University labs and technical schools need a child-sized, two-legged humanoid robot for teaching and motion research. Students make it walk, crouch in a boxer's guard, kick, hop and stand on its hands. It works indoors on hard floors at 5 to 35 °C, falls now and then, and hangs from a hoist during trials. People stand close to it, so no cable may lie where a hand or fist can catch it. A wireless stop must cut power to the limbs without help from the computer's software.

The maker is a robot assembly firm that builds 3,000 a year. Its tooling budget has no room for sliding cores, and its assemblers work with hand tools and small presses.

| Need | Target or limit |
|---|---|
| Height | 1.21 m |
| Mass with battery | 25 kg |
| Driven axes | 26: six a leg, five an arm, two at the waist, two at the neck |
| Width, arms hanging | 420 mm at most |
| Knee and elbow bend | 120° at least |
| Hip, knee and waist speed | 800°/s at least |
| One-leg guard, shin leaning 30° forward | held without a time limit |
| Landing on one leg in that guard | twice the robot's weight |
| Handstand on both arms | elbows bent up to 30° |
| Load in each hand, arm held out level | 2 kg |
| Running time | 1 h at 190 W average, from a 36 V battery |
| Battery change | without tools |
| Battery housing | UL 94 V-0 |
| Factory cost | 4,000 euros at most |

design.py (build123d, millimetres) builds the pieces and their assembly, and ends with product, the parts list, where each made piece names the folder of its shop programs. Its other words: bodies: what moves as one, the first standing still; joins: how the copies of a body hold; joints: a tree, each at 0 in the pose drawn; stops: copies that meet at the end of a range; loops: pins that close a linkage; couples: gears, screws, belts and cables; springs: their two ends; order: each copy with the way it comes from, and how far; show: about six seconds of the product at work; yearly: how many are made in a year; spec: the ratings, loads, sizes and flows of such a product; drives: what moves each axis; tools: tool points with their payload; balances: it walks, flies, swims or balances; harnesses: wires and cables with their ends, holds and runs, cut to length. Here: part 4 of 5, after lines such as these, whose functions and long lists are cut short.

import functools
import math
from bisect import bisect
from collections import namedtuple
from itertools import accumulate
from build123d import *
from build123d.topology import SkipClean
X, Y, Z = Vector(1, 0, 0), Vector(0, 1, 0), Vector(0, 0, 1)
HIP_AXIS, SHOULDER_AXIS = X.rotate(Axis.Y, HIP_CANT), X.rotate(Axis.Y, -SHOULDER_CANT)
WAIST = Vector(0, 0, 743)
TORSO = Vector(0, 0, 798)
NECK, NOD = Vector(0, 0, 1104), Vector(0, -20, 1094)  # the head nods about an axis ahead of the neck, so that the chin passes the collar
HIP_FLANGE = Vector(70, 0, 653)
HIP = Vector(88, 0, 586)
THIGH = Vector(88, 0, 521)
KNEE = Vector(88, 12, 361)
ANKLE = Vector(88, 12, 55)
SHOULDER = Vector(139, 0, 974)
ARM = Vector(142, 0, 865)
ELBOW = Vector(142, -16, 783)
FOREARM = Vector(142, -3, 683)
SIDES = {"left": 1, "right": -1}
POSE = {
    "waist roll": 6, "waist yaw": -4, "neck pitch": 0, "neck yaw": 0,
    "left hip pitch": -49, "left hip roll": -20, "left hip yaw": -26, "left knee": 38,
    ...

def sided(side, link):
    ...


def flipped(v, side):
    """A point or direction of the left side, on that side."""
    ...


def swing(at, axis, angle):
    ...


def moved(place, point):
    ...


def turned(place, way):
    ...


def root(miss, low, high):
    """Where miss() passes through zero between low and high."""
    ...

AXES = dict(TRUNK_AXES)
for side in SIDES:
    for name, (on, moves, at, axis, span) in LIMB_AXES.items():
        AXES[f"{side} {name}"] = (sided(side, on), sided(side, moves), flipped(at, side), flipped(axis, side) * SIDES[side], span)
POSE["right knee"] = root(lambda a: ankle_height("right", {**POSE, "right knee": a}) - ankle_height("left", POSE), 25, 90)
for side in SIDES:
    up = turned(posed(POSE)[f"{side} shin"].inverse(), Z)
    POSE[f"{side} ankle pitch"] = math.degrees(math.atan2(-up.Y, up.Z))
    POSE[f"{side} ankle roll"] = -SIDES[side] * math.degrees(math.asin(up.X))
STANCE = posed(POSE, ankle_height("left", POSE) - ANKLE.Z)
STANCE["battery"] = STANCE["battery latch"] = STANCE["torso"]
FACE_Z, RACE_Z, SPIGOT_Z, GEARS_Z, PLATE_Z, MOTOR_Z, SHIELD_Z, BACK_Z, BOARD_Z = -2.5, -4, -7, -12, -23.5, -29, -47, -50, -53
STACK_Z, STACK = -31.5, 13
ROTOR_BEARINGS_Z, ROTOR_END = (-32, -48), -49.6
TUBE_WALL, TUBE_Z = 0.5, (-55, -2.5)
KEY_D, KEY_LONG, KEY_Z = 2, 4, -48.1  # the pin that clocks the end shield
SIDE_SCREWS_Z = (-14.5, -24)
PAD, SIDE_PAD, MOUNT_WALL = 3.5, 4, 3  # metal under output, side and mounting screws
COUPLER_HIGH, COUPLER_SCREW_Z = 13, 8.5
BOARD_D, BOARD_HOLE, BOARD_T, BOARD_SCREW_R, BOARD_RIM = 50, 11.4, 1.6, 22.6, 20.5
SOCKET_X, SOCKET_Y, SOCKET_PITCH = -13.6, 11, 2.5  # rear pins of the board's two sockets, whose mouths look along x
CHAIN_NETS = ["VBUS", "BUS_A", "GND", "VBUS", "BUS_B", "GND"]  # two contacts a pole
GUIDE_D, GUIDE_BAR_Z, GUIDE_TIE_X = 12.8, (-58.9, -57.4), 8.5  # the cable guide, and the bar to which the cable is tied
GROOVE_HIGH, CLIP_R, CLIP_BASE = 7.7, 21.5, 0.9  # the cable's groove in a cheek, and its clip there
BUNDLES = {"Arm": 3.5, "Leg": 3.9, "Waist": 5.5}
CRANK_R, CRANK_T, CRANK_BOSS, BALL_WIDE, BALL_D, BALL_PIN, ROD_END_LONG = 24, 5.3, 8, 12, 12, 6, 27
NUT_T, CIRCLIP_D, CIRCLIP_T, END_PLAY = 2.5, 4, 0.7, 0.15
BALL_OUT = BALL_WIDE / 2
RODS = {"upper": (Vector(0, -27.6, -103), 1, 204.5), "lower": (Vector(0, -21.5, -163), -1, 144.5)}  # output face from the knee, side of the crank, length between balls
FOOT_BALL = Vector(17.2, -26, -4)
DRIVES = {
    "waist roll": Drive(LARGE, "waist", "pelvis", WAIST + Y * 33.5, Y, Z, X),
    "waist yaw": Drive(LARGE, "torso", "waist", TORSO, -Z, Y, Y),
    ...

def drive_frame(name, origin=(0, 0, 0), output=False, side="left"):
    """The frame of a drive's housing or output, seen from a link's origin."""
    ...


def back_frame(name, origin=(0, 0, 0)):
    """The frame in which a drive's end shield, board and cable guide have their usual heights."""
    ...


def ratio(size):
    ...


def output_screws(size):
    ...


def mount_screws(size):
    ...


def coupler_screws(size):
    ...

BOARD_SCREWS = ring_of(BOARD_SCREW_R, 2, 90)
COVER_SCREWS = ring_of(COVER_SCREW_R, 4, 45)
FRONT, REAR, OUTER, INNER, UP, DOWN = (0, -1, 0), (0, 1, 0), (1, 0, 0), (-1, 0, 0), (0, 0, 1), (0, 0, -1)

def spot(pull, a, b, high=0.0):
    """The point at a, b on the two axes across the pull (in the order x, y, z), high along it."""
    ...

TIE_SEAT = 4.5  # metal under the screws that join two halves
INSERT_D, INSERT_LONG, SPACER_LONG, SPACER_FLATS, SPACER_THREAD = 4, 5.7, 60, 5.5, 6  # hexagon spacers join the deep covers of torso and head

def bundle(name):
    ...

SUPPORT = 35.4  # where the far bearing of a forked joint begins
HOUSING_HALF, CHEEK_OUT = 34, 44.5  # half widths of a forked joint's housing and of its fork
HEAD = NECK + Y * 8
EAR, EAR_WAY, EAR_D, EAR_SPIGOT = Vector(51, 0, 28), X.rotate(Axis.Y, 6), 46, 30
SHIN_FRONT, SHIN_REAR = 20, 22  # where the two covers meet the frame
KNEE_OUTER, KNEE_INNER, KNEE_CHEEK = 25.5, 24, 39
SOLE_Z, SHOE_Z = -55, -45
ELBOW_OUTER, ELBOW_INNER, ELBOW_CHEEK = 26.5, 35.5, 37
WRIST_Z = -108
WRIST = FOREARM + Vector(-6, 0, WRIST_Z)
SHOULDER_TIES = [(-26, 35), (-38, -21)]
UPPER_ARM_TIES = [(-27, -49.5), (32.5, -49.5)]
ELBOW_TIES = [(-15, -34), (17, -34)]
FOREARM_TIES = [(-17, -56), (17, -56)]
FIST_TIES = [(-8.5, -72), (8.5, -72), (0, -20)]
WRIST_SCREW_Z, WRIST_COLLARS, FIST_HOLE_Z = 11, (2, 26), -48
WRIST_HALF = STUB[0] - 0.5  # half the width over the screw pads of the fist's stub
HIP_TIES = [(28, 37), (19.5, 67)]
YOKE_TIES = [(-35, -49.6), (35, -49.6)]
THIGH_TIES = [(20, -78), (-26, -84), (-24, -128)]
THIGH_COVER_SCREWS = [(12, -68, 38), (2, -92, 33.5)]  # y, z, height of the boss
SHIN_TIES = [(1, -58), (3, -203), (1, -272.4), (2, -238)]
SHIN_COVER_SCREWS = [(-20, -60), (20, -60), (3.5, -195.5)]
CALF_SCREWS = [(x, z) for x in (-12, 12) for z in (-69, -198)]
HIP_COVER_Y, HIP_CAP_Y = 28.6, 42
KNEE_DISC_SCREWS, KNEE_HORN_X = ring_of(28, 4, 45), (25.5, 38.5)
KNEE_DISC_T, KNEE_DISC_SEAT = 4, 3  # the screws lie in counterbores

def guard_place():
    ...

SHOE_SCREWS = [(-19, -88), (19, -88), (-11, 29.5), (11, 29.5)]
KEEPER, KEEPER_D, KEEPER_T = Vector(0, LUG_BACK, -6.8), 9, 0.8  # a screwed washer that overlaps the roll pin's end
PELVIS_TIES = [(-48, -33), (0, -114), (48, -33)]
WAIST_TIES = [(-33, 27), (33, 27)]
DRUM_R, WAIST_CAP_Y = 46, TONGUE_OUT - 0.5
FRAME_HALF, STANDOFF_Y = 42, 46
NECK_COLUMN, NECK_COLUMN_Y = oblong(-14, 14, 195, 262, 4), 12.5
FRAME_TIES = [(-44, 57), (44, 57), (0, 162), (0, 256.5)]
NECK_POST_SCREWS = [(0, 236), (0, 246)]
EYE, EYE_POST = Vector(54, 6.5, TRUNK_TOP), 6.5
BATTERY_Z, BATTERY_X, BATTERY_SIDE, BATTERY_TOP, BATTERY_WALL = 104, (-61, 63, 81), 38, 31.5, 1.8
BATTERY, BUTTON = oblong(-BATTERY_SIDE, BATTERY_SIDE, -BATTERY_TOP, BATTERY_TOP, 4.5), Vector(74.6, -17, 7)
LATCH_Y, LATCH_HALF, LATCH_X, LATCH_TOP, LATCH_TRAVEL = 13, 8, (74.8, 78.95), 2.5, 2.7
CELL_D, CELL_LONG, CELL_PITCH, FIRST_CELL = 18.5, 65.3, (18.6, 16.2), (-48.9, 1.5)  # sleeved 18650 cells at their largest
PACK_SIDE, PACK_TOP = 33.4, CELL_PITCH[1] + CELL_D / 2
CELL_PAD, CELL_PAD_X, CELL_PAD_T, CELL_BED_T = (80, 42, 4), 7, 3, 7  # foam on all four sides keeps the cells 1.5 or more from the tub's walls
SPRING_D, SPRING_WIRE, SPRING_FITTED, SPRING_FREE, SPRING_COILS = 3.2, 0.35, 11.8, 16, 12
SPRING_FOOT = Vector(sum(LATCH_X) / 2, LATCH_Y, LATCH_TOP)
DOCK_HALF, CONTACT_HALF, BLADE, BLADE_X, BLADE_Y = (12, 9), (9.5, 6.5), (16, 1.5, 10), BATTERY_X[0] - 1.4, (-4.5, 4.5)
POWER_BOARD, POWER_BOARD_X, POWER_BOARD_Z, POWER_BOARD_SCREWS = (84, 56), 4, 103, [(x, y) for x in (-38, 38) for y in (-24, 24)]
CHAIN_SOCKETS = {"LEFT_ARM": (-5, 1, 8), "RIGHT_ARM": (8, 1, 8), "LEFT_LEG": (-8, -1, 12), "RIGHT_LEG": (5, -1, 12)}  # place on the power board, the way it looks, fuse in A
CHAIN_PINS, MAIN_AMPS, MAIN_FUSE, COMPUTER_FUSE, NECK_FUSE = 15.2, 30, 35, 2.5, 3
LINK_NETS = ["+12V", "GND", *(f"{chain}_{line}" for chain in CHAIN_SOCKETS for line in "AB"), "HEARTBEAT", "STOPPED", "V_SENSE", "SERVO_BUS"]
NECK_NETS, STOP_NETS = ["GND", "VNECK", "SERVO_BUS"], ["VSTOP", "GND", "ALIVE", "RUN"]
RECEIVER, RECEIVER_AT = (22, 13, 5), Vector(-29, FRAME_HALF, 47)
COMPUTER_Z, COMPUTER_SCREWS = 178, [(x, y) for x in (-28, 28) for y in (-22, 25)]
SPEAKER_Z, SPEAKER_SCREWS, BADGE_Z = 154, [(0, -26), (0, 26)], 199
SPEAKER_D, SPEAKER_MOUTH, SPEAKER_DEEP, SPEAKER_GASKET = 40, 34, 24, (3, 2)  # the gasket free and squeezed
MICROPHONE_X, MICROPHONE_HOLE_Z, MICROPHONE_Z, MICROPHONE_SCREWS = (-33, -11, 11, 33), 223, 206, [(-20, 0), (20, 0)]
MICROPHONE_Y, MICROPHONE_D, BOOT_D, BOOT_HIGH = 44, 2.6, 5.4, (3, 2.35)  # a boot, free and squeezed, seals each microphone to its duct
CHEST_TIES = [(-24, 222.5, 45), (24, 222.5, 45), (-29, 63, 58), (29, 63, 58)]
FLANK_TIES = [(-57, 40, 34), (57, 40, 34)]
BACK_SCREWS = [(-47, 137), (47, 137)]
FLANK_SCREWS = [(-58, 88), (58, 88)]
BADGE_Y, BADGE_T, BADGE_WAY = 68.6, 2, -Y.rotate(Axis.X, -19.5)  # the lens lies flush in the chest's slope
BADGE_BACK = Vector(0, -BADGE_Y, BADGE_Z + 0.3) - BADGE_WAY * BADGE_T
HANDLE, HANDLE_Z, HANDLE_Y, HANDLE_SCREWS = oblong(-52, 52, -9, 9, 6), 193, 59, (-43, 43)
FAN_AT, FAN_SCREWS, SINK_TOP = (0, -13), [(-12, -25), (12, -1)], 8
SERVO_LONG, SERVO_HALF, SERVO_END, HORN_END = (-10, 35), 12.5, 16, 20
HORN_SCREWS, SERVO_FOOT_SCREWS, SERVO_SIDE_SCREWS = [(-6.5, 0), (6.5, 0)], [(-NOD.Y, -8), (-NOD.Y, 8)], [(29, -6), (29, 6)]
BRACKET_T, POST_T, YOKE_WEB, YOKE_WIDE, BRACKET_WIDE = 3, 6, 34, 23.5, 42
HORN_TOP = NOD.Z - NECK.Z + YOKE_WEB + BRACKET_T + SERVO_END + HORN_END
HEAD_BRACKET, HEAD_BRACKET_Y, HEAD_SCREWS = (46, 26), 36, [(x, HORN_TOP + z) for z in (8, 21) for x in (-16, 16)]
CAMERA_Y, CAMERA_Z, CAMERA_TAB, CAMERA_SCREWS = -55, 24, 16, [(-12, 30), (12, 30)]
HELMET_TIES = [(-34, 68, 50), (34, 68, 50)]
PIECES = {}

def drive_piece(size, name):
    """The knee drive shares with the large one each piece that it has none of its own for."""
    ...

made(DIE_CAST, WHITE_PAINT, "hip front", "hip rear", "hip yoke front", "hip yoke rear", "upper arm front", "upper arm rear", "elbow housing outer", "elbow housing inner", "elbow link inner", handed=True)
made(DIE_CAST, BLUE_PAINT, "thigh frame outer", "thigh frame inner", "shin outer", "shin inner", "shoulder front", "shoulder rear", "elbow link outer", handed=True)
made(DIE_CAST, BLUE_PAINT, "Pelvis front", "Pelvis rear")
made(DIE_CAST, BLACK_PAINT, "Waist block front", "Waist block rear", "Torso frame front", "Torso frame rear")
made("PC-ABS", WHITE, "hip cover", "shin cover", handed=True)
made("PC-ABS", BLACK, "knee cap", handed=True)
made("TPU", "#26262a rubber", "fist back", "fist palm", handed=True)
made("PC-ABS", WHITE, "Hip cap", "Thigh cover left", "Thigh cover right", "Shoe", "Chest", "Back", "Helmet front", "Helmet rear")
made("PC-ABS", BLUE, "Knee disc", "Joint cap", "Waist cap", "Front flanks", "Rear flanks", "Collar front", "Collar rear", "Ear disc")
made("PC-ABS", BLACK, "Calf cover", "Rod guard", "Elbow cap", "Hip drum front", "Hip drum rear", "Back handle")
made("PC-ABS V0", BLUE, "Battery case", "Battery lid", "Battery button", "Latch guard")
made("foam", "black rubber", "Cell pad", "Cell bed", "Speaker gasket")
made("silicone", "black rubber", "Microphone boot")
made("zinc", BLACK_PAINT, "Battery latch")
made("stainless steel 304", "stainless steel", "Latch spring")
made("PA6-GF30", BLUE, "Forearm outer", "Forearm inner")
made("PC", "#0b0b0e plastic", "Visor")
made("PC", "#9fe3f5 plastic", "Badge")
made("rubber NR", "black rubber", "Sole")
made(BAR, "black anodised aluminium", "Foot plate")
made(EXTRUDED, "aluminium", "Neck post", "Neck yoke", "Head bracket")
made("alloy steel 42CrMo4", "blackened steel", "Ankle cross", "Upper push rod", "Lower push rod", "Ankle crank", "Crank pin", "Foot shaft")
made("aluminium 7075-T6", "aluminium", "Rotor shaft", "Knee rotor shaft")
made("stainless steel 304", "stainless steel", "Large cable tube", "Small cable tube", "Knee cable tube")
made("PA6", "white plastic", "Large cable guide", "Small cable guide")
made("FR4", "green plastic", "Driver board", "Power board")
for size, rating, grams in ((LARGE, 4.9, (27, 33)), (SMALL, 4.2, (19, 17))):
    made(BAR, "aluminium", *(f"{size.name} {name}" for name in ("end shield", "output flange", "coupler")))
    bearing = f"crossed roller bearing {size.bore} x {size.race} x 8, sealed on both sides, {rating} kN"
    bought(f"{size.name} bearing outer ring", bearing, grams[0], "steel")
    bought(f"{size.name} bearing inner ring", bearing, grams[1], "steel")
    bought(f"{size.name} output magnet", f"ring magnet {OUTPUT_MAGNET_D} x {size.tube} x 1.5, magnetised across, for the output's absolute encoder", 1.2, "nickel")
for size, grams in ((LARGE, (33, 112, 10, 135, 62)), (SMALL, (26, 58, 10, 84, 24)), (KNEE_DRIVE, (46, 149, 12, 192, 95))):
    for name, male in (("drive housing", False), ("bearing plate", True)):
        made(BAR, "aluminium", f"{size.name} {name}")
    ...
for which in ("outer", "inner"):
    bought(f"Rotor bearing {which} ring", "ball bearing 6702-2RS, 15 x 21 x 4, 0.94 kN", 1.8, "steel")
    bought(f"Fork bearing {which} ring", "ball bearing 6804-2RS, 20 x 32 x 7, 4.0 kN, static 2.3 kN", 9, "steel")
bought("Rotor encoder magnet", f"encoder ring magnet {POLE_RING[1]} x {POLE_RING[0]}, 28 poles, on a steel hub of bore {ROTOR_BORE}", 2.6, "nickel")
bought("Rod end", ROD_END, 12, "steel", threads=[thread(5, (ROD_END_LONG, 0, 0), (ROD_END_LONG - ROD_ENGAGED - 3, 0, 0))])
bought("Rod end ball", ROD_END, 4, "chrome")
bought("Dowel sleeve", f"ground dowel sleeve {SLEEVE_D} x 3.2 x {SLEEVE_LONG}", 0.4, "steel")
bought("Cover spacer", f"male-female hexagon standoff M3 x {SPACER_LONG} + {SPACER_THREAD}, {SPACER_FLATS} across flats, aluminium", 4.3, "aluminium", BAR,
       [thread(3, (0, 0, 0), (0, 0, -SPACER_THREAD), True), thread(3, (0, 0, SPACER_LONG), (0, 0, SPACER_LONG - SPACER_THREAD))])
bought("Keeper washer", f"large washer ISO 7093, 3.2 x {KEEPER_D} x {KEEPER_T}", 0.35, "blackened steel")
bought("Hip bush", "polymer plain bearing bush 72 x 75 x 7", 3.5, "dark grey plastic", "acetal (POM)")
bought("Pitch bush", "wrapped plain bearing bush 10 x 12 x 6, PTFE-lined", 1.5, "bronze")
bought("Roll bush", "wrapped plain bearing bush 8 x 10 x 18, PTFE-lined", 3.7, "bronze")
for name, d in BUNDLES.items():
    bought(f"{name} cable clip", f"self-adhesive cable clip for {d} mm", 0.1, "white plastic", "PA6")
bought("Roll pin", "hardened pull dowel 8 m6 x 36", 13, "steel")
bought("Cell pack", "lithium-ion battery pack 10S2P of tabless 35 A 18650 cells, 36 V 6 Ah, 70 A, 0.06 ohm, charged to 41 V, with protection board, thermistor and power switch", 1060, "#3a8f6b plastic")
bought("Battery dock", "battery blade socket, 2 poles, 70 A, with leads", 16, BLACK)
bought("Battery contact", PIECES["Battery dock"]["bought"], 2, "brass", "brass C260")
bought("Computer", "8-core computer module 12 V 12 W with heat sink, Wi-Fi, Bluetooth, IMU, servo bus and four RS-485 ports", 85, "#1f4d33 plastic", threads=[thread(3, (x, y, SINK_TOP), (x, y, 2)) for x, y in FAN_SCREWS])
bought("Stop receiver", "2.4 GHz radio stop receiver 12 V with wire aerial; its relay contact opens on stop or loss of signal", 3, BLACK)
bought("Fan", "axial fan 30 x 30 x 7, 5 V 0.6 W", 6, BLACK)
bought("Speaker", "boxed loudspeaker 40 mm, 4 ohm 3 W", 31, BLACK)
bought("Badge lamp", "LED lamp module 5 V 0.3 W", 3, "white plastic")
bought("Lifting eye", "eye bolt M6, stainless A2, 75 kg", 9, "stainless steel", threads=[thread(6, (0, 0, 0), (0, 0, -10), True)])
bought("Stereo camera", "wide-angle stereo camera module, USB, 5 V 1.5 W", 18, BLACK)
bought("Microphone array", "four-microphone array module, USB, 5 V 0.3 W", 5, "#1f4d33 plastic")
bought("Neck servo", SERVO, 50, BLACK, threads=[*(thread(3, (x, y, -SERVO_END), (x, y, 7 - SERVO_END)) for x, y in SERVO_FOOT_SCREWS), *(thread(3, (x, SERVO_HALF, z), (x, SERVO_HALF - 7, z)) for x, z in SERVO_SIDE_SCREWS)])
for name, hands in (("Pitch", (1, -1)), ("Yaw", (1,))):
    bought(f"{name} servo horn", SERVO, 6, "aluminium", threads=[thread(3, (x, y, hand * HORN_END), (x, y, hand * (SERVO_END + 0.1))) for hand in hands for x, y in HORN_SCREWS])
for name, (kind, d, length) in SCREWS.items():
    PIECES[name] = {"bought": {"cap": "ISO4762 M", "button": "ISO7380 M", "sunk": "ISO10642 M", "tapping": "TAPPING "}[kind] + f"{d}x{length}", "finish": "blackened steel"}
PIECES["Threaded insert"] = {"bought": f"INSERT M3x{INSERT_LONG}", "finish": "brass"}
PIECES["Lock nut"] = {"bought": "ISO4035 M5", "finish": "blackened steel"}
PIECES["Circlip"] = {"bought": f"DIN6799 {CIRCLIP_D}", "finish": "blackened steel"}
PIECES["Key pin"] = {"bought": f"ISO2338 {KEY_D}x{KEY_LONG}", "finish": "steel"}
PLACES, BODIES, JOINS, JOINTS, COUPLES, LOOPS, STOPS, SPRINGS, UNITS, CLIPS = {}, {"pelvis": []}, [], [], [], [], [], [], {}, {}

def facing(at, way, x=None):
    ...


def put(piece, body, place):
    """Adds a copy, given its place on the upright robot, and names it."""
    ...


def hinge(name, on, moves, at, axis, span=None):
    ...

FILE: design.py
class Bench:
    """A group that is built aside, step by step. Points and ways are given for the left side."""

    def __init__(self, name, side="left"):
        self.name, self.side, self.steps = name, side, []

    def step(self, names, body, way, travel=100):
        self.steps.append({"put": names, "from": turned(STANCE[body], way), "travel": travel})
        return names[0]

    def fit(self, piece, link, at, way, travel=100, turn=Location()):
        """A piece with its origin at at; a handed one is named without its side."""
        piece, body = piece if piece in PIECES else f"{self.side.title()} {piece}", sided(self.side, link)
        return self.step([put(piece, body, Pos(flipped(at, self.side)) * turn)], body, flipped(way, self.side), travel)

    def insert(self, piece, link, points, way, travel=70, x=None):
        """Round pieces with their z along the way they come from."""
        body, way = sided(self.side, link), flipped(way, self.side)
        return self.step([put(piece, body, facing(flipped(at, self.side), way, x)) for at in points], body, way, travel)

    def take(self, group, link, way, travel=120):
        self.steps.append({"group": group.name, "steps": group.steps})
        self.step([f"@{group.name}"], sided(self.side, link), flipped(way, self.side), travel)

    def ties(self, link, origin, places, pull, piece="Tie screw", high=TIE_SEAT):
        self.insert(piece, link, [origin + spot(pull, a, b, high) for a, b in places], pull, 90)

    def spacers(self, cover, link, origin, ties):
        """Inserts are pressed hot into a front cover's bosses, and the spacers screwed into them."""
        feet = [origin + spot(FRONT, *tie) for tie in ties]
        JOINS.extend([self.insert("Threaded insert", link, [foot], REAR, 20), cover, "press"] for foot in feet)
        self.insert("Cover spacer", link, feet, REAR, 20)

    def spacer_screws(self, link, origin, ties):
        self.insert("Cover screw", link, [origin + spot(REAR, x, z, SPACER_LONG - high + 3) for x, z, high in ties], REAR, 90)

    def sleeves(self, link, origin, ties, pull):
        self.ties(link, origin, (ties[0], ties[-1]), pull, "Dowel sleeve", 0)

    def side_screws(self, name, pull):
        drive = DRIVES[name]
        self.insert("Shear screw" if name == "hip pitch" else "Side screw", drive.housing, [drive.at + drive.way * z + Vector(pull) * (drive.size.r + SIDE_PAD) for z in SIDE_SCREWS_Z], pull, 35)

    def coupler_screws(self, name, pull):
        drive, frame = DRIVES[name], drive_frame(name, output=True)
        self.insert("Side screw" if drive.output == "forearm" else "Coupler screw", drive.output, [frame.from_local_coords((0, y, COUPLER_SCREW_Z)) + Vector(pull) * (drive.size.flats / 2 + SIDE_PAD) for y in coupler_screws(drive.size)], pull, 40)

    def mounting_screws(self, name):
        drive = DRIVES[name]
        self.insert("Mounting screw", drive.housing, [drive_frame(name).from_local_coords((x, y, FACE_Z + MOUNT_WALL)) for x, y in mount_screws(drive.size)], drive.way, 30)

    def output_screws(self, name, piece=None, high=PAD):
        drive = DRIVES[name]
        self.insert(piece or drive_piece(drive.size, "output screw"), drive.output, [drive_frame(name, output=True).from_local_coords((x, y, high)) for x, y in output_screws(drive.size)], drive.way, 45)

    def cover_screws(self, name):
        drive = DRIVES[name]
        self.insert("Cover screw", drive.housing, [back_frame(name).from_local_coords((x, y, BOARD_Z - 3)) for x, y in COVER_SCREWS], -drive.way, 30)

    def cap(self, cheek, link, at, way, piece="Joint cap"):
        JOINS.append([self.insert(piece, link, [at], way, 20, Y if Vector(way).X else X), cheek, "glue"])  # a peelable adhesive: the cap is prised off to reach the screws

    def cheek(self, piece, origin, name):
        """The cheek that is bolted to a drive's output, with the clip for its cable."""
        drive, group = DRIVES[name], Bench(f"{sided(self.side, name)} cheek", self.side)
        cheek = group.fit(piece, drive.output, origin, drive.way)
        CLIPS[self.side, name] = group.insert(f"{bundle(name)} cable clip", drive.output, [drive.at + drive.way * GROOVE_HIGH - Z * CLIP_R], -drive.way, 60, Z)
        JOINS.append([CLIPS[self.side, name], cheek, "glue"])
        self.take(group, drive.output, drive.way, 100)
        return cheek

    def far_cheek(self, piece, origin, name, trunnion):
        """The other cheek of a fork. Its bearing is pressed in on the bench, by the outer ring, and slides onto the trunnion with retaining compound."""
        drive, group = DRIVES[name], Bench(f"{sided(self.side, name)} far cheek", self.side)
        cheek, place, fork = group.fit(piece, drive.output, origin, drive.way), facing(flipped(origin - drive.way * SUPPORT, self.side), -drive.way), sided(self.side, drive.output)
        rings = [put("Fork bearing outer ring", fork, place), put("Fork bearing inner ring", sided(self.side, drive.housing), place)]
        JOINS.extend([[group.step(rings, fork, drive.way, 50), cheek, "press"], [rings[1], trunnion, "glue"]])
        self.take(group, drive.output, -drive.way, 60)
        return cheek

    def circlip(self, pin, link, at, way, slide):
        """Pushed into its groove from the side slide."""
        body = sided(self.side, link)
        JOINS.append([self.step([put("Circlip", body, facing(flipped(at, self.side), flipped(way, self.side), -slide))], body, slide, 12), pin, "snap"])

    def drive(self, name, link, way, travel=120):
        self.take(joint_drive(name, self.side), link, way, travel)


def joint_drive(name, side):
    """One drive, built from its back, with the coupler or crank on its output."""
    drive, label = DRIVES[name], sided(side, name)
    bench, own, back = Bench(f"{label} drive", side), functools.partial(drive_piece, drive.size), -drive.size.longer
    housing, output, rotor = sided(side, drive.housing), sided(side, drive.output), f"{label} rotor"
    STANCE[rotor] = STANCE[housing]
    fixed, turning = drive_frame(name, side=side), drive_frame(name, output=True, side=side)
    on = lambda body, piece, z=0: put(piece, body, (turning if body == output else fixed).location * Pos(0, 0, z))
    clocked = lambda piece: put(piece, output, turning.location * Rot(0, 0, -60 if side == "right" and name.endswith(("hip roll", "knee", "shoulder roll", "elbow")) else 0))  # mirrored cheeks have mirrored dowels
    from_back = lambda *names: bench.step(list(names), housing, -fixed.z_dir, 70) and names
    case, = from_back(on(housing, own("drive housing")))
    outer, inner = from_back(on(housing, own("bearing outer ring")), on(output, own("bearing inner ring")))
    gear, carrier = from_back(on(housing, own("ring gear")), clocked(own("planet carrier")))
    flange = bench.step([clocked(own("output flange"))], housing, fixed.z_dir, 20)
    # The spindle is pressed together aside, the sun with the shaft's rear end on the anvil. The sun slides into mesh as the plate is screwed in.
    spindle = Bench(f"{label} spindle", side)
    pressed = lambda *names: spindle.step(list(names), housing, -fixed.z_dir, 30) and names
    bearing = lambda z: pressed(on(housing, "Rotor bearing outer ring", z), on(rotor, "Rotor bearing inner ring", z))
    plate, = pressed(on(housing, own("bearing plate")))
    front = bearing(ROTOR_BEARINGS_Z[0])
    shaft, = pressed(on(rotor, own("rotor shaft")))
    sun = spindle.step([on(rotor, own("sun gear"))], housing, fixed.z_dir, 30)
    rear = bearing(ROTOR_BEARINGS_Z[1] + back)
    bench.take(spindle, drive.housing, -drive.way, 70)
    windings, magnets = from_back(on(housing, own("stator")), on(rotor, own("rotor")))
    key = bench.step([put("Key pin", housing, fixed.location * facing((-drive.size.r, 0, KEY_Z + back), X))], housing, -fixed.x_dir, 10)
    shield, = from_back(on(housing, own("end shield"), back))
    tube, = from_back(on(output, own("cable tube")))
    fast, slow = from_back(on(rotor, "Rotor encoder magnet", back), on(output, own("output magnet"), back))
    top = fixed.location * Pos(0, 0, BOARD_Z + back) * Rot(180, 0, 0)
    board, = from_back(put("Driver board", housing, top))
    from_back(*(put("Board screw", housing, top * Pos(x, y, BOARD_T)) for x, y in BOARD_SCREWS))
    guide, = from_back(on(housing, own("cable guide"), back))
    JOINS.extend([a, b, "press"] for a, b in ((outer, case), (gear, case), (key, case), (shield, case), (carrier, inner), (flange, inner), (sun, shaft),
                                              (front[0], plate), (rear[0], shield), (front[1], shaft), (rear[1], shaft)))
    JOINS.extend([a, b, "glue"] for a, b in ((windings, case), (magnets, shaft), (fast, shaft), (tube, flange), (slow, tube), (guide, board)))
    JOINS.append([windings, board, "solder"])
    UNITS[label] = {"motor": [windings, magnets], "board": board, "guide": guide, "size": drive.size, "housing": case, "plugged": f"@{bench.name}"}
    if "ankle" in name:
        crank = Bench(output, side)
        lever = crank.insert("Ankle crank", drive.output, [drive.at], drive.way, 20, turning.x_dir)
        UNITS[label]["pin"] = crank.step([put("Crank pin", output, turning.location * Pos(CRANK_R, 0, 0))], output, -turning.z_dir, 30)
        JOINS.append([UNITS[label]["pin"], lever, "press"])
        bench.take(crank, drive.output, drive.way, 20)
        bench.output_screws(name, "Crank screw", CRANK_T)
    elif name.endswith(("pitch", "yaw", "forearm roll")):
        bench.insert(own("coupler"), drive.output, [drive.at], drive.way, 20, turning.x_dir)
        bench.output_screws(name)
    joint = output if "ankle" in name else label
    sense = 1 if "ankle" in name else round(AXES[label][3].dot(fixed.z_dir)) * (1 if AXES[label][0] == housing else -1)
    hinge(rotor, housing, rotor, fixed.origin + fixed.z_dir * (STACK_Z + (back - STACK) / 2), fixed.z_dir * sense)
    COUPLES.append({"follows": rotor, "drive": joint, "ratio": ratio(drive.size), "between": [sun, carrier], "unit": True})
    return bench


def ankle_linkage(side, rod):
    """Sets a crank so that its rod reaches the foot, and builds the rod with its two ends."""
    _, hand, length = RODS[rod]
    frame, shin, crank, foot, body = drive_frame(f"{rod} ankle", output=True, side=side), f"{side} shin", f"{side} {rod} crank", f"{side} foot", f"{side} {rod} rod"
    pin = frame.from_local_coords((CRANK_R, 0, CRANK_BOSS + BALL_OUT))
    stud = flipped(ANKLE + Vector(hand * FOOT_BALL.X, FOOT_BALL.Y, FOOT_BALL.Z), side)
    low = moved(STANCE[foot], stud)
    angle = root(lambda a: (moved(STANCE[shin] * swing(frame.origin, frame.z_dir, a), pin) - low).length - length, -80, 80)
    STANCE[crank] = STANCE[shin] * swing(frame.origin, frame.z_dir, angle)
    high = moved(STANCE[crank], pin)
    up = (high - low).normalized()
    STANCE[body] = facing((high + low) / 2, up, turned(STANCE[shin], Y).cross(up))
    hinge(crank, shin, crank, frame.origin, frame.z_dir)
    JOINTS.append({"name": body, "type": "ball", "on": crank, "moves": body, "at": high, "axis": turned(STANCE[shin], Y)})
    LOOPS.append({"between": [body, foot], "type": "ball", "at": low, "axis": turned(STANCE[foot], X)})
    bench = Bench(body)
    bench.step([put(f"{rod.title()} push rod", body, Location())], body, Z)
    for way, ball, link, at, axis in ((Z, Y, crank, pin, Y), (-Z, X, foot, stud, X)):
        bench.step([put("Lock nut", body, facing(way * (length / 2 - ROD_END_LONG), -way, X))], body, way, 20)
        bench.step([put("Rod end", body, facing(way * length / 2, ball, -way)), put("Rod end ball", link, facing(at, axis))], body, way, 20)
    return bench, flipped(pin, side), flipped(stud, side), X * hand


def foot(side):
    bench = Bench(f"{side} foot", side)
    plate = bench.fit("Foot plate", "foot", ANKLE, UP)
    cross = Bench(f"{side} ankle cross", side)
    JOINS.append([cross.insert("Ankle cross", "ankle cross", [ANKLE], OUTER, x=Y), cross.insert("Roll bush", "ankle cross", [ANKLE], REAR, 30), "press"])
    bench.take(cross, "foot", UP, 40)
    JOINS.append([bench.insert("Roll pin", "foot", [ANKLE - Y * 18.5], REAR), plate, "press"])
    bench.insert("Keeper washer", "foot", [ANKLE + KEEPER], REAR, 20)
    bench.insert("Short screw", "foot", [ANKLE + KEEPER + Y * KEEPER_T], REAR, 20)
    bench.fit("Shoe", "foot", ANKLE, UP)
    bench.ties("foot", ANKLE, SHOE_SCREWS, DOWN, "Shoe screw", -SHOE_Z)
    JOINS.append([bench.fit("Sole", "foot", ANKLE, DOWN, 30), plate, "glue"])
    return bench, plate


def leg(side):
    bench, rods = Bench(f"{side} leg", side), [ankle_linkage(side, rod) for rod in RODS]
    bench.drive("hip pitch", "pelvis", HIP_AXIS)
    bench.fit("hip front", "hip", HIP, FRONT)
    bench.coupler_screws("hip pitch", FRONT)
    bench.drive("hip roll", "hip", REAR)
    bench.mounting_screws("hip roll")
    bench.sleeves("hip", HIP, HIP_TIES, REAR)
    bench.fit("hip rear", "hip", HIP, REAR)
    bench.coupler_screws("hip pitch", REAR)
    bench.ties("hip", HIP, HIP_TIES, REAR)
    cheek = bench.cheek("hip yoke front", HIP, "hip roll")
    bench.output_screws("hip roll")
    bench.drive("hip yaw", "hip yoke", REAR)
    bench.coupler_screws("hip yaw", FRONT)
    bench.sleeves("hip yoke", HIP, YOKE_TIES, REAR)
    yoke, bush = bench.fit("hip yoke rear", "hip yoke", HIP, REAR), bench.insert("Hip bush", "hip yoke", [HIP], REAR, 40)
    JOINS.append([yoke, bush, "press"])
    UNITS[f"{side} hip roll"]["plugged"] = bush  # its cable is threaded through the window as the hip's rear goes on, and waits there until ring and bush are on
    bench.coupler_screws("hip yaw", REAR)
    bench.ties("hip yoke", HIP, YOKE_TIES, REAR)
    bench.fit("hip cover", "hip", HIP, REAR, 40)
    bench.cover_screws("hip roll")
    bench.cap(cheek, "hip yoke", HIP - Y * HIP_CAP_Y, FRONT, "Hip cap")
    bench.fit("thigh frame outer", "thigh", THIGH, OUTER)
    bench.side_screws("hip yaw", OUTER)
    bench.drive("knee", "thigh", INNER)
    bench.mounting_screws("knee")
    bench.sleeves("thigh", THIGH, THIGH_TIES, INNER)
    bench.fit("thigh frame inner", "thigh", THIGH, INNER)
    bench.side_screws("hip yaw", INNER)
    bench.ties("thigh", THIGH, THIGH_TIES, INNER)
    for hand, sign in SIDES.items():
        way = X * sign * SIDES[side]
        bench.fit(f"Thigh cover {hand}", "thigh", THIGH, way)
        bench.insert("Cover screw", "thigh", [THIGH + spot(way, y, z, high + 2) for y, z, high in THIGH_COVER_SCREWS], way, 30)
    bench.fit("knee cap", "thigh", KNEE, INNER, 40)
    bench.cover_screws("knee")
    outer = bench.cheek("shin outer", KNEE, "knee")
    bench.output_screws("knee")
    JOINS.append([bench.insert("Pitch bush", "shin", [ANKLE], OUTER, 40), outer, "press"])
    for rod in RODS:
        bench.drive(f"{rod} ankle", "shin", INNER)
        bench.side_screws(f"{rod} ankle", OUTER)
    group, plate = foot(side)
    bench.take(group, "shin", INNER)
    bench.sleeves("shin", KNEE, SHIN_TIES, INNER)
    JOINS.append([bench.fit("shin inner", "shin", KNEE, INNER), bench.insert("Pitch bush", "shin", [ANKLE], INNER, 40), "press"])
    bench.ties("shin", KNEE, SHIN_TIES, INNER)
    for rod, (group, pin, stud, way) in zip(RODS, rods):
        bench.side_screws(f"{rod} ankle", INNER)
        shin, aside = STANCE[f"{side} shin"], turned(STANCE[f"{side} foot"], flipped(way, side))
        ball, axis = moved(STANCE[f"{side} {rod} crank"], flipped(pin, side)), turned(shin, Y)
        swung = {"at": ball, "axis": axis, "angle": math.copysign(math.degrees(2.5 / RODS[rod][2]), aside.dot(turned(shin, -X)))}  # the lower ball passes the foot's post
        bench.steps += [{"group": group.name, "steps": group.steps}, {"put": [f"@{group.name}"], "turn": swung, "path": [turned(shin, move) for move in ((0, -14.5, 0), (0, -2, 22), (0, -40, 45))]}]
        bench.circlip(UNITS[f"{side} {rod} ankle"]["pin"], f"{rod} crank", pin - Y * (BALL_OUT + END_PLAY + 0.05), FRONT, Z)
    shaft = bench.insert("Foot shaft", "foot", [ANKLE + Vector(0, FOOT_BALL.Y, FOOT_BALL.Z)], OUTER, 60)
    JOINS.append([shaft, plate, "glue"])  # retaining compound
    for _, _, stud, way in rods:
        bench.circlip(shaft, "foot", stud + way * (BALL_OUT + END_PLAY + 0.05), way, -Y)
    cover = Bench(f"{side} shin cover", side)
    JOINS.append([cover.fit("shin cover", "shin", KNEE, FRONT), cover.fit("Rod guard", "shin", KNEE, REAR, turn=guard_place()), "glue"])
    bench.take(cover, "shin", FRONT, 50)
    bench.ties("shin", KNEE, SHIN_COVER_SCREWS, FRONT, "Cover screw", SHIN_FRONT + 3)
    bench.fit("Calf cover", "shin", KNEE, REAR)
    bench.ties("shin", KNEE, CALF_SCREWS, REAR, "Cover screw", SHIN_REAR + 3)
    bench.insert("Knee disc", "shin", [KNEE + X * KNEE_CHEEK], OUTER, 20, Y)
    bench.ties("shin", KNEE, KNEE_DISC_SCREWS, OUTER, "Disc screw", KNEE_CHEEK + KNEE_DISC_SEAT)
    return bench


def arm(side):
    bench = Bench(f"{side} arm", side)
    bench.drive("shoulder pitch", "torso", SHOULDER_AXIS)
    bench.fit("shoulder front", "shoulder", SHOULDER, FRONT)
    bench.coupler_screws("shoulder pitch", FRONT)
    bench.drive("shoulder roll", "shoulder", REAR)
    bench.mounting_screws("shoulder roll")
    bench.sleeves("shoulder", SHOULDER, SHOULDER_TIES, REAR)
    trunnion = bench.fit("shoulder rear", "shoulder", SHOULDER, REAR)
    bench.coupler_screws("shoulder pitch", REAR)
    bench.ties("shoulder", SHOULDER, SHOULDER_TIES, REAR)
    front = bench.cheek("upper arm front", SHOULDER, "shoulder roll")
    bench.output_screws("shoulder roll")
    bench.drive("shoulder yaw", "upper arm", REAR)
    bench.sleeves("upper arm", SHOULDER, UPPER_ARM_TIES, REAR)
    rear = bench.far_cheek("upper arm rear", SHOULDER, "shoulder roll", trunnion)
    bench.ties("upper arm", SHOULDER, UPPER_ARM_TIES, REAR)
    for cheek, pull in ((front, FRONT), (rear, REAR)):
        bench.side_screws("shoulder yaw", pull)
        bench.cap(cheek, "upper arm", SHOULDER + Vector(pull) * CHEEK_OUT, pull)
    bench.fit("elbow housing outer", "elbow housing", ARM, OUTER)
    bench.coupler_screws("shoulder yaw", OUTER)
    bench.drive("elbow", "elbow housing", INNER)
    bench.mounting_screws("elbow")
    bench.sleeves("elbow housing", ARM, ELBOW_TIES, INNER)
    inner = bench.fit("elbow housing inner", "elbow housing", ARM, INNER)
    bench.coupler_screws("shoulder yaw", INNER)
    bench.ties("elbow housing", ARM, ELBOW_TIES, INNER)
    bench.cap(inner, "elbow housing", ELBOW - X * ELBOW_INNER, INNER, "Elbow cap")
    cheek = bench.cheek("elbow link outer", ELBOW, "elbow")
    bench.output_screws("elbow")
    bench.drive("forearm roll", "elbow link", INNER)
    bench.side_screws("forearm roll", OUTER)
    bench.fit("elbow link inner", "elbow link", ELBOW, INNER)
    bench.side_screws("forearm roll", INNER)
    bench.cap(cheek, "elbow link", ELBOW + X * ELBOW_CHEEK, OUTER)
    hand = Bench(f"{side} fist", side)
    hand.fit("fist back", "forearm", WRIST, OUTER)
    hand.fit("fist palm", "forearm", WRIST, INNER)
    hand.ties("forearm", WRIST, FIST_TIES, INNER, "Shell screw", 3)
    about = Rot(0, 0, 90 - 90 * SIDES[side])
    bench.fit("Forearm outer", "forearm", FOREARM, OUTER, turn=about)
    bench.take(hand, "forearm", INNER)
    bench.fit("Forearm inner", "forearm", FOREARM, INNER, turn=about)
    bench.ties("forearm", FOREARM, FOREARM_TIES, INNER, "Shell screw", 3)
    for pull in (OUTER, INNER):
        bench.coupler_screws("forearm roll", pull)
        bench.ties("forearm", FOREARM, [(0, WRIST_Z + WRIST_SCREW_Z)], pull, "Shell screw", WRIST_HALF + 3)
    return bench


def waist():
    bench = Bench("waist")
    bench.fit("Waist block rear", "waist", WAIST, REAR)
    bench.drive("waist roll", "waist", FRONT)
    bench.mounting_screws("waist roll")
    bench.drive("waist yaw", "waist", FRONT)
    bench.coupler_screws("waist yaw", REAR)
    bench.sleeves("waist", WAIST, WAIST_TIES, FRONT)
    bench.fit("Waist block front", "waist", WAIST, FRONT)
    bench.coupler_screws("waist yaw", FRONT)
    bench.ties("waist", WAIST, WAIST_TIES, REAR)
    return bench


def battery():
    """It slides in from the left flank until the latch clicks, and comes out with the arm raised and the latch pushed up."""
    bench, top, at = Bench("battery"), Bench("battery lid"), TORSO + Z * BATTERY_Z
    lid = top.fit("Battery lid", "battery", at, OUTER)
    spring = top.fit("Latch spring", "battery", at + SPRING_FOOT, INNER, 30)
    latch = top.fit("Battery latch", "battery latch", at + Y * LATCH_Y, DOWN, 50)
    JOINS.append([top.fit("Latch guard", "battery", at + Y * LATCH_Y, INNER, 40), lid, "glue"])
    pack, middle = Bench("padded cells"), at + Vector(CELL_PAD_X, 0, FIRST_CELL[1])
    cells = pack.fit("Cell pack", "battery", at, OUTER)
    for piece, out in (("Cell pad", Y * PACK_SIDE), ("Cell pad", -Y * PACK_SIDE), ("Cell pad", Z * PACK_TOP), ("Cell bed", -Z * PACK_TOP)):
        JOINS.append([pack.insert(piece, "battery", [middle + out], out.normalized(), 20, X), cells, "glue"])
    JOINS.append([pack.insert("Battery button", "battery", [at + BUTTON], OUTER, 20), cells, "glue"])
    case = bench.fit("Battery case", "battery", at, OUTER)
    bench.take(pack, "battery", OUTER, 150)
    bench.take(top, "battery", OUTER, 50)
    bench.step([put("Battery dock", "torso", Pos(at)), *(put("Battery contact", "torso", Pos(at + Y * y)) for y in BLADE_Y)], "torso", INNER, 30)
    JOINS.extend([[lid, case, "weld"], [cells, case, "glue"]])  # ultrasonic; the ridge that melts is left undrawn
    place = STANCE["torso"]
    slide = lambda name, on, way, travel: {"name": name, "type": "slide", "on": on, "moves": name, "at": moved(place, at + SPRING_FOOT), "axis": turned(place, way), "range": [0, travel]}
    JOINTS.append({**slide("battery", "torso", X, 145), "comes_out": True, "after": {"left shoulder pitch": -40, "battery latch": LATCH_TRAVEL}, "holds_by": [latch, "Torso frame rear-1"]})
    JOINTS.append(slide("battery latch", "battery", Z, LATCH_TRAVEL))
    STOPS.extend({"joint": joint, "at": end, "between": pair} for joint, end, pair in (("battery", 0, [case, "Battery dock-1"]), ("battery latch", 0, [latch, case]), ("battery latch", LATCH_TRAVEL, [latch, lid])))
    SPRINGS.append({"copy": spring, "from": ["battery latch", moved(place, at + SPRING_FOOT)], "to": ["battery", moved(place, at + SPRING_FOOT + Z * SPRING_FITTED)]})
    return bench


def neck_and_head(robot):
    servo = Bench("neck pitch servo")
    servo.fit("Neck post", "torso", TORSO + Y * NECK_COLUMN_Y, REAR)
    servo.step([put(piece, body, facing(NOD, -X, Y)) for piece, body in (("Neck servo", "torso"), ("Pitch servo horn", "neck"))], "torso", UP)
    servo.ties("torso", NOD, [(z, x) for x, z in SERVO_SIDE_SCREWS], DOWN, high=SERVO_HALF + POST_T)
    robot.take(servo, "torso", REAR)
    robot.ties("torso", TORSO, NECK_POST_SCREWS, REAR, high=NECK_COLUMN_Y + POST_T)
    back = Bench("back")
    JOINS.append([back.fit("Back", "torso", TORSO, REAR), back.fit("Collar rear", "torso", TORSO, UP, 30), "glue"])
    back.insert("Back handle", "torso", [TORSO + Vector(0, HANDLE_Y, HANDLE_Z)], REAR, x=-X)
    back.ties("torso", TORSO, [(x, HANDLE_Z) for x in HANDLE_SCREWS], REAR, "Shell screw", HANDLE_Y + 3)
    robot.take(back, "torso", REAR, 150)
    robot.fit("Rear flanks", "torso", TORSO, REAR)
    robot.ties("torso", TORSO, BACK_SCREWS + FLANK_SCREWS, REAR, "Cover screw", STANDOFF_Y + 3)
    chest = Bench("chest")
    shell = chest.fit("Chest", "torso", TORSO, FRONT)
    chest.spacers(shell, "torso", TORSO, CHEST_TIES)
    JOINS.append([shell, chest.insert("Badge", "torso", [TORSO + BADGE_BACK], BADGE_WAY, 30, X), "glue"])
    JOINS.append([shell, chest.fit("Collar front", "torso", TORSO, UP, 30), "glue"])
    robot.take(chest, "torso", FRONT, 90)
    flanks = Bench("front flanks")
    flanks.spacers(flanks.fit("Front flanks", "torso", TORSO, FRONT), "torso", TORSO, FLANK_TIES)
    robot.take(flanks, "torso", FRONT, 115)
    robot.spacer_screws("torso", TORSO, CHEST_TIES + FLANK_TIES)
    yoke = Bench("neck yoke")
    yoke.fit("Neck yoke", "neck", NOD, UP)
    yoke.step([put(piece, body, facing(NECK + Z * (HORN_TOP - HORN_END), Z, -Y)) for piece, body in (("Neck servo", "neck"), ("Yaw servo horn", "head"))], "neck", UP)
    yoke.ties("neck", NOD, [(y, 0) for _, y in SERVO_FOOT_SCREWS], DOWN, "Cover screw", -YOKE_WEB)
    robot.take(yoke, "neck", UP, 50)
    for pull in (OUTER, INNER):
        robot.ties("neck", NOD, HORN_SCREWS, pull, "Short screw", HORN_END + BRACKET_T)
    robot.fit("Head bracket", "head", NECK + Vector(0, HEAD_BRACKET_Y, HORN_TOP), UP)
    robot.ties("head", NECK, [(y, x) for x, y in HORN_SCREWS], UP, "Short screw", HORN_TOP + BRACKET_T)
    robot.fit("Helmet rear", "head", HEAD, REAR)
    robot.ties("head", NECK, HEAD_SCREWS, FRONT, "Shell screw", BRACKET_T - HEAD_BRACKET_Y)
    face = Bench("face")
    shell = face.fit("Helmet front", "head", HEAD, FRONT)
    face.spacers(shell, "head", HEAD, HELMET_TIES)
    JOINS.append([shell, face.fit("Visor", "head", HEAD, REAR), "glue"])
    face.fit("Stereo camera", "head", HEAD + Vector(0, CAMERA_Y, CAMERA_Z), REAR, turn=Rot(90, 0, 0))
    face.ties("head", HEAD + Z * CAMERA_Z, CAMERA_SCREWS, REAR, "Shell screw", CAMERA_Y - CAMERA_TAB + 2)
    robot.take(face, "head", FRONT, 90)
    robot.spacer_screws("head", HEAD, HELMET_TIES)
    for side in SIDES:
        ear = robot.insert("Ear disc", "head", [HEAD + flipped(EAR, side)], flipped(EAR_WAY, side), 20)
        JOINS.append([ear, "Helmet rear-1", "glue"])

def whole_robot():
    robot = Bench("robot")
    limbs = {side: Bench("robot", side) for side in SIDES}
    for bench in limbs.values():
        bench.steps = robot.steps
    rear = robot.cheek("Pelvis rear", WAIST, "waist roll")
    robot.take(waist(), "pelvis", FRONT)
    robot.output_screws("waist roll")
    for side, bench in limbs.items():
        bench.take(leg(side), "pelvis", FRONT, 150)
        bench.side_screws("hip pitch", REAR)
    robot.sleeves("pelvis", WAIST, PELVIS_TIES, FRONT)
    front = robot.far_cheek("Pelvis front", WAIST, "waist roll", "Waist block front-1")
    robot.ties("pelvis", WAIST, PELVIS_TIES, REAR)
    for side, bench in limbs.items():
        bench.side_screws("hip pitch", FRONT)
        for piece, shell, way in (("Hip drum front", front, -Y), ("Hip drum rear", rear, Y)):
            half = put(piece, "pelvis", facing(flipped(HIP_FLANGE, side), flipped(HIP_AXIS, side), way))
            robot.steps.append({"put": [half], "path": [turned(STANCE["pelvis"], way * out - flipped(HIP_AXIS, side) * 0.5) for out in (14, 41)]})
            JOINS.append([half, shell, "glue"])
    robot.cap(rear, "pelvis", WAIST + Y * WAIST_CAP_Y, REAR, "Waist cap")
    frame = robot.fit("Torso frame rear", "torso", TORSO, REAR)
    robot.side_screws("waist yaw", REAR)
    robot.take(battery(), "torso", FRONT)  # only the dock is laid in here; the battery really slides in last, under the raised left arm
    for side, bench in limbs.items():
        bench.take(arm(side), "torso", FRONT, 100)
        bench.side_screws("shoulder pitch", REAR)
    robot.sleeves("torso", TORSO, FRAME_TIES, FRONT)
    robot.fit("Torso frame front", "torso", TORSO, FRONT, 60)
    robot.side_screws("waist yaw", FRONT)
    robot.ties("torso", TORSO, FRAME_TIES, FRONT)
    for bench in limbs.values():
        bench.side_screws("shoulder pitch", FRONT)
        bench.insert("Lifting eye", "torso", [TORSO + EYE], UP, x=X)
    for piece, z, pull, screws, thick in (("Power board", POWER_BOARD_Z, REAR, POWER_BOARD_SCREWS, BOARD_T), ("Computer", COMPUTER_Z, REAR, COMPUTER_SCREWS, BOARD_T),
                                          ("Speaker", SPEAKER_Z, FRONT, SPEAKER_SCREWS, 2), ("Badge lamp", BADGE_Z + 4, FRONT, [(0, 0)], 2)):
        middle = TORSO + Vector(POWER_BOARD_X if piece == "Power board" else 0, 0, z)
        robot.insert(piece, "torso", [middle + Vector(pull) * STANDOFF_Y], pull, 40, X * -pull[1])
        robot.ties("torso", middle, screws, pull, "Cover screw", STANDOFF_Y + thick)
    JOINS.append([robot.insert("Speaker gasket", "torso", [TORSO + spot(FRONT, 0, SPEAKER_Z, STANDOFF_Y + SPEAKER_DEEP)], FRONT, 20), "Speaker-1", "glue"])
    array = robot.insert("Microphone array", "torso", [TORSO + spot(FRONT, 0, MICROPHONE_Z, MICROPHONE_Y)], FRONT, 40, X)
    robot.ties("torso", TORSO + Z * MICROPHONE_Z, MICROPHONE_SCREWS, FRONT, "Cover screw", MICROPHONE_Y + 2)
    JOINS.extend([robot.insert("Microphone boot", "torso", [TORSO + spot(FRONT, x, MICROPHONE_HOLE_Z, MICROPHONE_Y + 2)], FRONT, 20), array, "press"] for x in MICROPHONE_X)
    JOINS.append([robot.insert("Stop receiver", "torso", [TORSO + RECEIVER_AT], REAR, x=-X), frame, "glue"])
    robot.insert("Fan", "torso", [TORSO + Vector(0, STANDOFF_Y + SINK_TOP, COMPUTER_Z + FAN_AT[1])], REAR, x=-X)
    robot.ties("torso", TORSO + Z * COMPUTER_Z, [(-x, z) for x, z in FAN_SCREWS], REAR, high=STANDOFF_Y + SINK_TOP + 7)
    neck_and_head(robot)
    return robot.steps


for name, (on, moves, at, axis, span) in AXES.items():
    hinge(name, on, moves, at, axis, [round(end - POSE[name], 2) for end in span])
ORDER = whole_robot()

# ---------------------------------------------------------------- Wiring
# Rails: 36 V from the battery through a 35 A fuse; from it, through the drive cut-off, a chain for each arm (8 A slow fuse) and
#   one for each leg (12 A), which also feeds one waist drive; 12 V for the computer (2.5 A) and, from a converter of their own, for
#   the neck servos (3 A); 5 V from the computer. The controller shares 900 W among the drives, and twice that for a jump.
# With the pack's 0.06 ohm these take 27 A and, for 0.3 s, 56 A at 36 V; from a nearly empty pack (33 V) 30 A and 63 A, and the rail
#   falls to 29 V. The computer's converter runs down to 17 V, behind a diode and a capacitor of its own.
# Each of the 24 motors has its driver, thermistor and both encoders on the board behind it. Two wires each of 36 V and ground and a
#   twisted RS-485 pair run from board to board through the hollow shafts; they are fine-stranded and lie loose, so that they bear
#   the twist. Each bus ends in 120 ohm at the power board and in its last drive (lower ankle, forearm roll), whose transceiver
#   switches its terminator in. The drives have no brakes; above 43 V they brake into their own windings and no longer into the battery.
# The computer feeds fan, speaker, camera and microphones, and through these the lamp. Drives and neck have power only while the
#   computer's heartbeat runs and the radio stop receiver holds its contact shut; the computer reads this back through a buffer,
#   and cannot override it. The battery's button cuts everything.
HARNESSES = []
PLUG_Z = BOARD_Z - BOARD_T - 3.5
TIE_LOOP, TIE_TO_CLIP = 27, 90  # free lengths
BUS_PAIR_D = 1.75  # over the tape of the twisted pair
# A point of a cable's way; with a piece and a direction, the cable is fixed there
Lead = namedtuple("Lead", "link at piece along by", defaults=(None, None, "tape"))


def way_on(link, origin, *points):
    return [Lead(link, origin + Vector(point)) for point in points]


def way_at(name, *points, output=False):
    drive = DRIVES[name]
    return [Lead(drive.output if output else drive.housing, drive_frame(name).from_local_coords(point)) for point in points]


def to_tie(name, hand):
    """The loop from the socket on that hand of a drive's board to the guide's bar."""
    z = PLUG_Z - DRIVES[name].size.longer
    return way_at(name, (12, hand * (SOCKET_Y - 0.5), z - 0.6), (17, hand * SOCKET_Y / 2, z - 1.6), (13.5, hand * 0.5, z - 2.3))


def from_tie(name):
    """From the tie on the guide's bar, over the guide's mouth and through the tube, to the output face."""
    drive, frame = DRIVES[name], drive_frame(name)
    z, mouth = (high - drive.size.longer for high in (GUIDE_BAR_Z[0] - BUNDLES[bundle(name)] / 2 - 0.1, TUBE_Z[0]))
    return [Lead(drive.housing, frame.from_local_coords((GUIDE_TIE_X, 0, z)), name, -frame.x_dir, "guide"), *way_at(name, (2.5, 0, z + 0.6), *((0, 0, z) for z in (mouth, -42, -29, -16, -4)))]


def through_bore(name, hand, length):
    """From a socket through the drive. length: from the tie to the next hold or plug."""
    tie, *bore = from_tie(name)
    return [TIE_LOOP, *to_tie(name, hand), tie, length, *bore]


def up_bore(name, hand):
    """The same way from the output face to the socket."""
    return [*from_tie(name)[::-1], TIE_LOOP, *to_tie(name, hand)[::-1]]


def to_clip(name):
    """From the output face down the groove in the cheek to the clip."""
    drive = DRIVES[name]
    return [Lead(drive.output, drive.at + drive.way * 3.8 - Z * 6), Lead(drive.output, drive.at + drive.way * (GROOVE_HIGH - CLIP_BASE - BUNDLES[bundle(name)] / 2) - Z * CLIP_R, name, -Z, "clip")]


def down_cheek(name, hand):
    return [*through_bore(name, hand, TIE_TO_CLIP + DRIVES[name].size.longer), *to_clip(name)]


def run(first, way, last, holds, side="left"):
    """Numbers in the way are free lengths. Without last it ends in a hold."""
    via = [first]
    for item in way:
        if isinstance(item, Lead):
            place = STANCE[sided(side, item.link)]
            lead, item = item, moved(place, flipped(item.at, side))
            if lead.piece:
                piece = CLIPS[side, lead.piece] if lead.by == "clip" else UNITS[sided(side, lead.piece)]["guide"] if lead.by == "guide" else lead.piece
                piece = f"{side.title()} {piece}" if piece.islower() else piece
                how = {"clip": {"by": piece}, "tape": {"by": "tape", "on": piece}, "breakout": {}}.get(lead.by, {"tie": piece})
                holds[f"h{len(holds) + 1}"] = {**how, "at": item, "along": turned(place, flipped(lead.along, side))}
                item = f"h{len(holds)}"
        via.append(item)
    return {"via": [*via, last] if last else via}


def harness(name, after, a, b, way, wires, side="left", twisted=True, **more):
    holds, cover = {}, {"cover": "twisted"} if twisted else {}
    HARNESSES.append({"name": name, "after": after, "ends": {"a": a, "b": b}, "runs": [run("a", way, "b", holds, side) | cover], "holds": holds, "wires": wires, **more})


def drive_socket(name, hand, side="left", **more):
    return {"board": UNITS[sided(side, name)]["board"], "ref": "J2" if hand * SIDES[side] > 0 else "J1", "fitted_in_place": True, "keyed": "labels", **more}


def power_socket(name, after="Power board-1"):
    ref = ("INLET", *CHAIN_SOCKETS, "LINK", "NECK", "STOP").index(name) + 1
    return {"board": "Power board-1", "ref": f"J{ref}", "after": after, "keyed": "labels"}


def socket(copy, by, link, at, out, row):
    return {"on": copy, "by": by, "at": moved(STANCE[link], at), "out": turned(STANCE[link], out), "row": turned(STANCE[link], row)}


def computer_socket(by, x, z, out):
    return socket("Computer-1", by, "torso", TORSO + Vector(x, STANDOFF_Y + 4.5, COMPUTER_Z + z), out, Y.cross(out))


def pin_to_pin(*wires, kind="PTFE flex"):
    return [[net, f"a.{pin}", f"b.{pin}", f"AWG{gauge} {kind} {colour}", amps] for pin, (net, gauge, colour, amps) in enumerate(wires, 1)]


def chain_pins(colours, chain):
    """Net, pin and colour of these lines of a chain; at the power board the nets bear the chain's name."""
    return [(f"{net.replace('BUS', chain)}>{net}" if chain and net != "GND" else net, str(pin), colours[net]) for pin, net in enumerate(CHAIN_NETS, 1) if net in colours]


def supply_wires(amps, gauge, chain=None, a="a", b="b"):
    return [[net, f"{a}.{pin}", f"{b}.{pin}", f"AWG{gauge} PTFE flex {colour}", amps / 2] for net, pin, colour in chain_pins({"VBUS": "red", "GND": "black"}, chain)]


def bus_pair(chain=None, a="a", b="b"):
    cores = [[net, pin, pin, colour, 0.06] for net, pin, colour in chain_pins({"BUS_A": "white", "BUS_B": "green"}, chain)]
    return {"kind": "2xAWG26 twisted pair, PTFE-taped torsion robot cable", "d": BUS_PAIR_D, "from": a, "to": b, "cores": cores}


def chain_harness(name, after, a, b, way, amps, gauge, chain=None, side="left"):
    harness(name, after, a, b, way, supply_wires(amps, gauge, chain), side, twisted=False, cables=[bus_pair(chain)])


def usb_wires(amps):
    return pin_to_pin(("+5V", 30, "red", amps), ("USB_DM", 30, "white", 0.02), ("USB_DP", 30, "green", 0.02), ("GND", 30, "black", amps))


def servo_wires(amps):
    return pin_to_pin(("GND", 24, "black", amps), ("VNECK", 24, "red", amps), ("SERVO_BUS", 24, "yellow", 0.02))


def pair(plus, minus, amps):
    return pin_to_pin((plus, 28, "red", amps), (minus, 28, "black", amps))


# From a drive to the next: the hand of each socket, amps, and the way
LEG_GAUGE, ARM_GAUGE = 20, 22
LIMB_CABLES = [
    ("hip pitch", -1, "hip roll", -1, 10, [*through_bore("hip pitch", -1, 175), *way_at("hip pitch", (0, 0, 10), output=True), *way_on("hip", HIP, (3, 8, 58), (6.5, 25, 57), (6.5, 35, 49), (9, 36.3, 25))]),
    ("hip roll", 1, "hip yaw", -1, 9, [*down_cheek("hip roll", 1), 135, *way_on("hip yoke", HIP, (0, -28, -36), (0, -21, -46), (0, -8, -48), (0, -0.5, -57)), *up_bore("hip yaw", -1)]),
    ("hip yaw", 1, "knee", 1, 8, [127, *way_on("thigh", THIGH, (-14, -11, -62), (-16, -9, -80), (-13, -2, -105), (-17, 4, -119), (-26, 4, -120.5), (-34, 4, -121), (-40, 2, -132))]),
    ("knee", -1, "upper ankle", 1, 4, [*down_cheek("knee", -1), 39, *way_on("shin", KNEE, (29.8, 0, -42), (26, 3, -51)), Lead("shin", KNEE + Vector(17, 5.6, -53.5), "shin outer-1", -X, "tie"),
                                       68, *way_on("shin", KNEE, (6, 10, -62), (1, 20, -71), (4, 28, -77), (14, 31, -85))]),
    ("upper ankle", -1, "lower ankle", 1, 2, [55, *way_on("shin", KNEE, (14, 31.5, -118), (18, 32, -133), (14, 36, -148))]),
    ("shoulder pitch", 1, "shoulder roll", -1, 6, [*through_bore("shoulder pitch", 1, 140), *way_at("shoulder pitch", (1, 0, 9), (9, 0, 16.5), (19, 0, 17.6), output=True),
                                                   *way_on("shoulder", SHOULDER, (-30, 24.8, 13), (-18, 24.6, 11))]),
    ("shoulder roll", 1, "shoulder yaw", -1, 4, [*down_cheek("shoulder roll", 1), 105, *way_on("upper arm", SHOULDER, (-2, -38, -40), (-10, -31, -49), (-17, -10, -47), (-17, 10, -47), (-12, 18, -49))]),
    ("shoulder yaw", 1, "elbow", -1, 3, [*through_bore("shoulder yaw", 1, 160), *way_on("elbow housing", ARM, (0, 0, -12), (-9, -1, -32), (-22, -4, -49), (-30.5, -5, -59), (-32, -5, -68))]),
    ("elbow", 1, "forearm roll", 1, 1.5, [*down_cheek("elbow", 1), 43, *way_on("elbow link", ELBOW, (31, 0, -34), (25, 0.5, -41), (15, 2, -42))]),
]
for side in SIDES:
    for first, out, second, into, amps, way in LIMB_CABLES:
        start, end = drive_socket(first, out, side), drive_socket(second, into, side, **({} if second == "shoulder yaw" else {"after": UNITS[f"{side} {second}"]["plugged"]}))
        chain_harness(f"{side.title()} {second}", start["board"], start, end, way, amps, ARM_GAUGE if bundle(first) == "Arm" else LEG_GAUGE, side=side)
    end, chain = drive_socket("shoulder pitch", -1, side), f"{side.upper()}_ARM"
    chain_harness(f"{side.title()} shoulder pitch", end["board"], power_socket(chain), end, [64, *way_on("torso", TORSO, (8 + SIDES[side] * POWER_BOARD_X, 45, 142.5), (14, 31, 144), (27, 16, 157))],
                  CHAIN_SOCKETS[chain][2], ARM_GAUGE, chain, side)

# Both legs' chains pass through both waist drives: the left by way of the yaw drive's board, the right by way of the roll drive's.
LEG_AMPS = CHAIN_SOCKETS["LEFT_LEG"][2]
chain_harness("Waist yaw", "Torso frame rear-1", power_socket("LEFT_LEG"), drive_socket("waist yaw", 1), [55, *way_on("torso", TORSO, (11, 47, 59), (10, 34, 58), (11, 16, 58.2))],
              LEG_AMPS, LEG_GAUGE, "LEFT_LEG")
WAIST_CHAINS = [(LEG_AMPS, "RIGHT_LEG", "feed", "in"), (LEG_AMPS - 1, None, "out", "right"), (LEG_AMPS - 1, None, "yaw", "left")]
holds, (yaw_tie, *yaw_bore), (roll_tie, *roll_bore) = {}, from_tie("waist yaw"), from_tie("waist roll")
HARNESSES.append({
    "name": "Waist and hips", "after": "@waist yaw drive", "holds": holds,
    "ends": {"feed": power_socket("RIGHT_LEG") | {"fitted_in_place": True}, "yaw": drive_socket("waist yaw", -1), "in": drive_socket("waist roll", 1), "out": drive_socket("waist roll", -1),
             **{side: drive_socket("hip pitch", 1, side) for side in SIDES}},
    "runs": [run("feed", [55, *way_on("torso", TORSO, (-1, 47, 59), (-1, 34, 59.5), (0, 20, 61)), yaw_tie, 120, *yaw_bore, *way_on("waist", WAIST, (1, -1, 46), (5, -9, 38.8), (7, -19, 37.2)),
                          Lead("waist", WAIST + Vector(6, -26, 25), "waist roll", -Z, "breakout"), 19, roll_tie, TIE_TO_CLIP, *roll_bore, *to_clip("waist roll"),
                          32, Lead("pelvis", WAIST + Vector(0, 38, -52), "hips", -Z, "breakout")], None, holds),
             run("yaw", [TIE_LOOP, *to_tie("waist yaw", -1)], "h1", holds), run("h2", [21], "in", holds), run("out", [TIE_LOOP, *to_tie("waist roll", -1)], "h3", holds),
             *(run("h5", [70, *way_on("pelvis", WAIST, (6, 36, -74), (14, 26, -72), (20, 14, -57))], side, holds, side) for side in SIDES)],
    "wires": [wire for amps, *link in WAIST_CHAINS for wire in supply_wires(amps, LEG_GAUGE, *link)], "cables": [bus_pair(*link) for _, *link in WAIST_CHAINS]})

harness("Battery", "Battery dock-1", socket("Battery dock-1", "lead", "torso", TORSO + Vector(-69.5, DOCK_HALF[0] + 2, BATTERY_Z), Y, Z), power_socket("INLET"),
        [51, *way_on("torso", TORSO, (-69.5, 30, BATTERY_Z), (-65, 45, POWER_BOARD_Z))], pin_to_pin(("GND", 12, "black", MAIN_AMPS), ("VBAT", 12, "red", MAIN_AMPS), kind="silicone"), twisted=False)
harness("Computer", "Computer-1", power_socket("LINK", "Computer-1"), computer_socket("JST PHD 2x7", 36, -4, X), [95, *way_on("torso", TORSO, (58, 48, 108), (58, 47, 137), (53, 49, 167))],
        pin_to_pin(("+12V", 24, "red", 1.5), ("GND", 24, "black", 1.5), *((net, 28, "green" if net.endswith("_B") else "white", 0.06) for net in LINK_NETS[2:])))
harness("Stop", "Stop receiver-1", power_socket("STOP", "Stop receiver-1"), socket("Stop receiver-1", "JST PH 4", "torso", TORSO + RECEIVER_AT + Vector(-RECEIVER[0] / 2, 2.8, 0), -X, Z),
        [55, *way_on("torso", TORSO, (-46, 50, 84), (-48, 47, 68), (-48, 45, 52))], pin_to_pin(*((net, 28, colour, 0.03) for net, colour in zip(STOP_NETS, ("red", "black", "white", "yellow")))))
harness("Fan", "Fan-1", computer_socket("PicoBlade 2", -36, -14, -X), socket("Fan-1", "lead", "torso", TORSO + Vector(-15, 57.5, 158), -X, Z),
        [40, *way_on("torso", TORSO, (-43, 53, 162), (-39, 57, 159))], pair("+5V", "GND", 0.12))
harness("Speaker", "Speaker-1", computer_socket("JST GH 2", 21, -28, -Z), socket("Speaker-1", "lead", "torso", TORSO + Vector(SPEAKER_D / 2, -54, SPEAKER_Z), X, Z),
        [112, *way_on("torso", TORSO, (21, 46, 141.5), (22, 0, 148), (24, -41, 151), (26, -50, 153))], pair("SPK+", "SPK-", 0.6))
harness("Microphones", "Microphone array-1", computer_socket("JST SH 4", -21, -28, -Z), socket("Microphone array-1", "JST SH 4", "torso", TORSO + Vector(-31, -MICROPHONE_Y - 3.8, MICROPHONE_Z - 4), -Z, X),
        [115, *way_on("torso", TORSO, (-21, 46, 141.5), (-21, 0, 149), (-24, -42, 150)), Lead("torso", TORSO + Vector(-33, -43, 163), "Torso frame front-1", Z),
         36, *way_on("torso", TORSO, (-33, -47, 182))], usb_wires(0.12))
harness("Badge lamp", "Microphone array-1", socket("Microphone array-1", "JST SH 2", "torso", TORSO + Vector(31, -MICROPHONE_Y - 3.8, MICROPHONE_Z - 4), -Z, X),
        socket("Badge lamp-1", "lead", "torso", TORSO + Vector(9, -47, 194), X, Z), [32, *way_on("torso", TORSO, (28, -49, 190), (20, -48, 191))], pair("LAMP", "GND", 0.06))
harness("Neck pitch", "@neck pitch servo", power_socket("NECK", "@neck pitch servo"), socket("Neck servo-1", "JST EH 3", "torso", NOD + Vector(-6, 4, -SERVO_HALF), -Z, X),
        [120, *way_on("torso", TORSO, (-27, 50, 141), (-40, 49, 146), (-51, 48, 160), (-52, 46, 188), (-42, 45, 210)), Lead("torso", TORSO + Vector(-34, 30, 216.7), "Torso frame rear-1", -Y),
         88, *way_on("torso", TORSO, (-33, 16, 224), (-22, -6, 238), (-13, -17, 252), (-6, -17, 267))], servo_wires(NECK_FUSE))
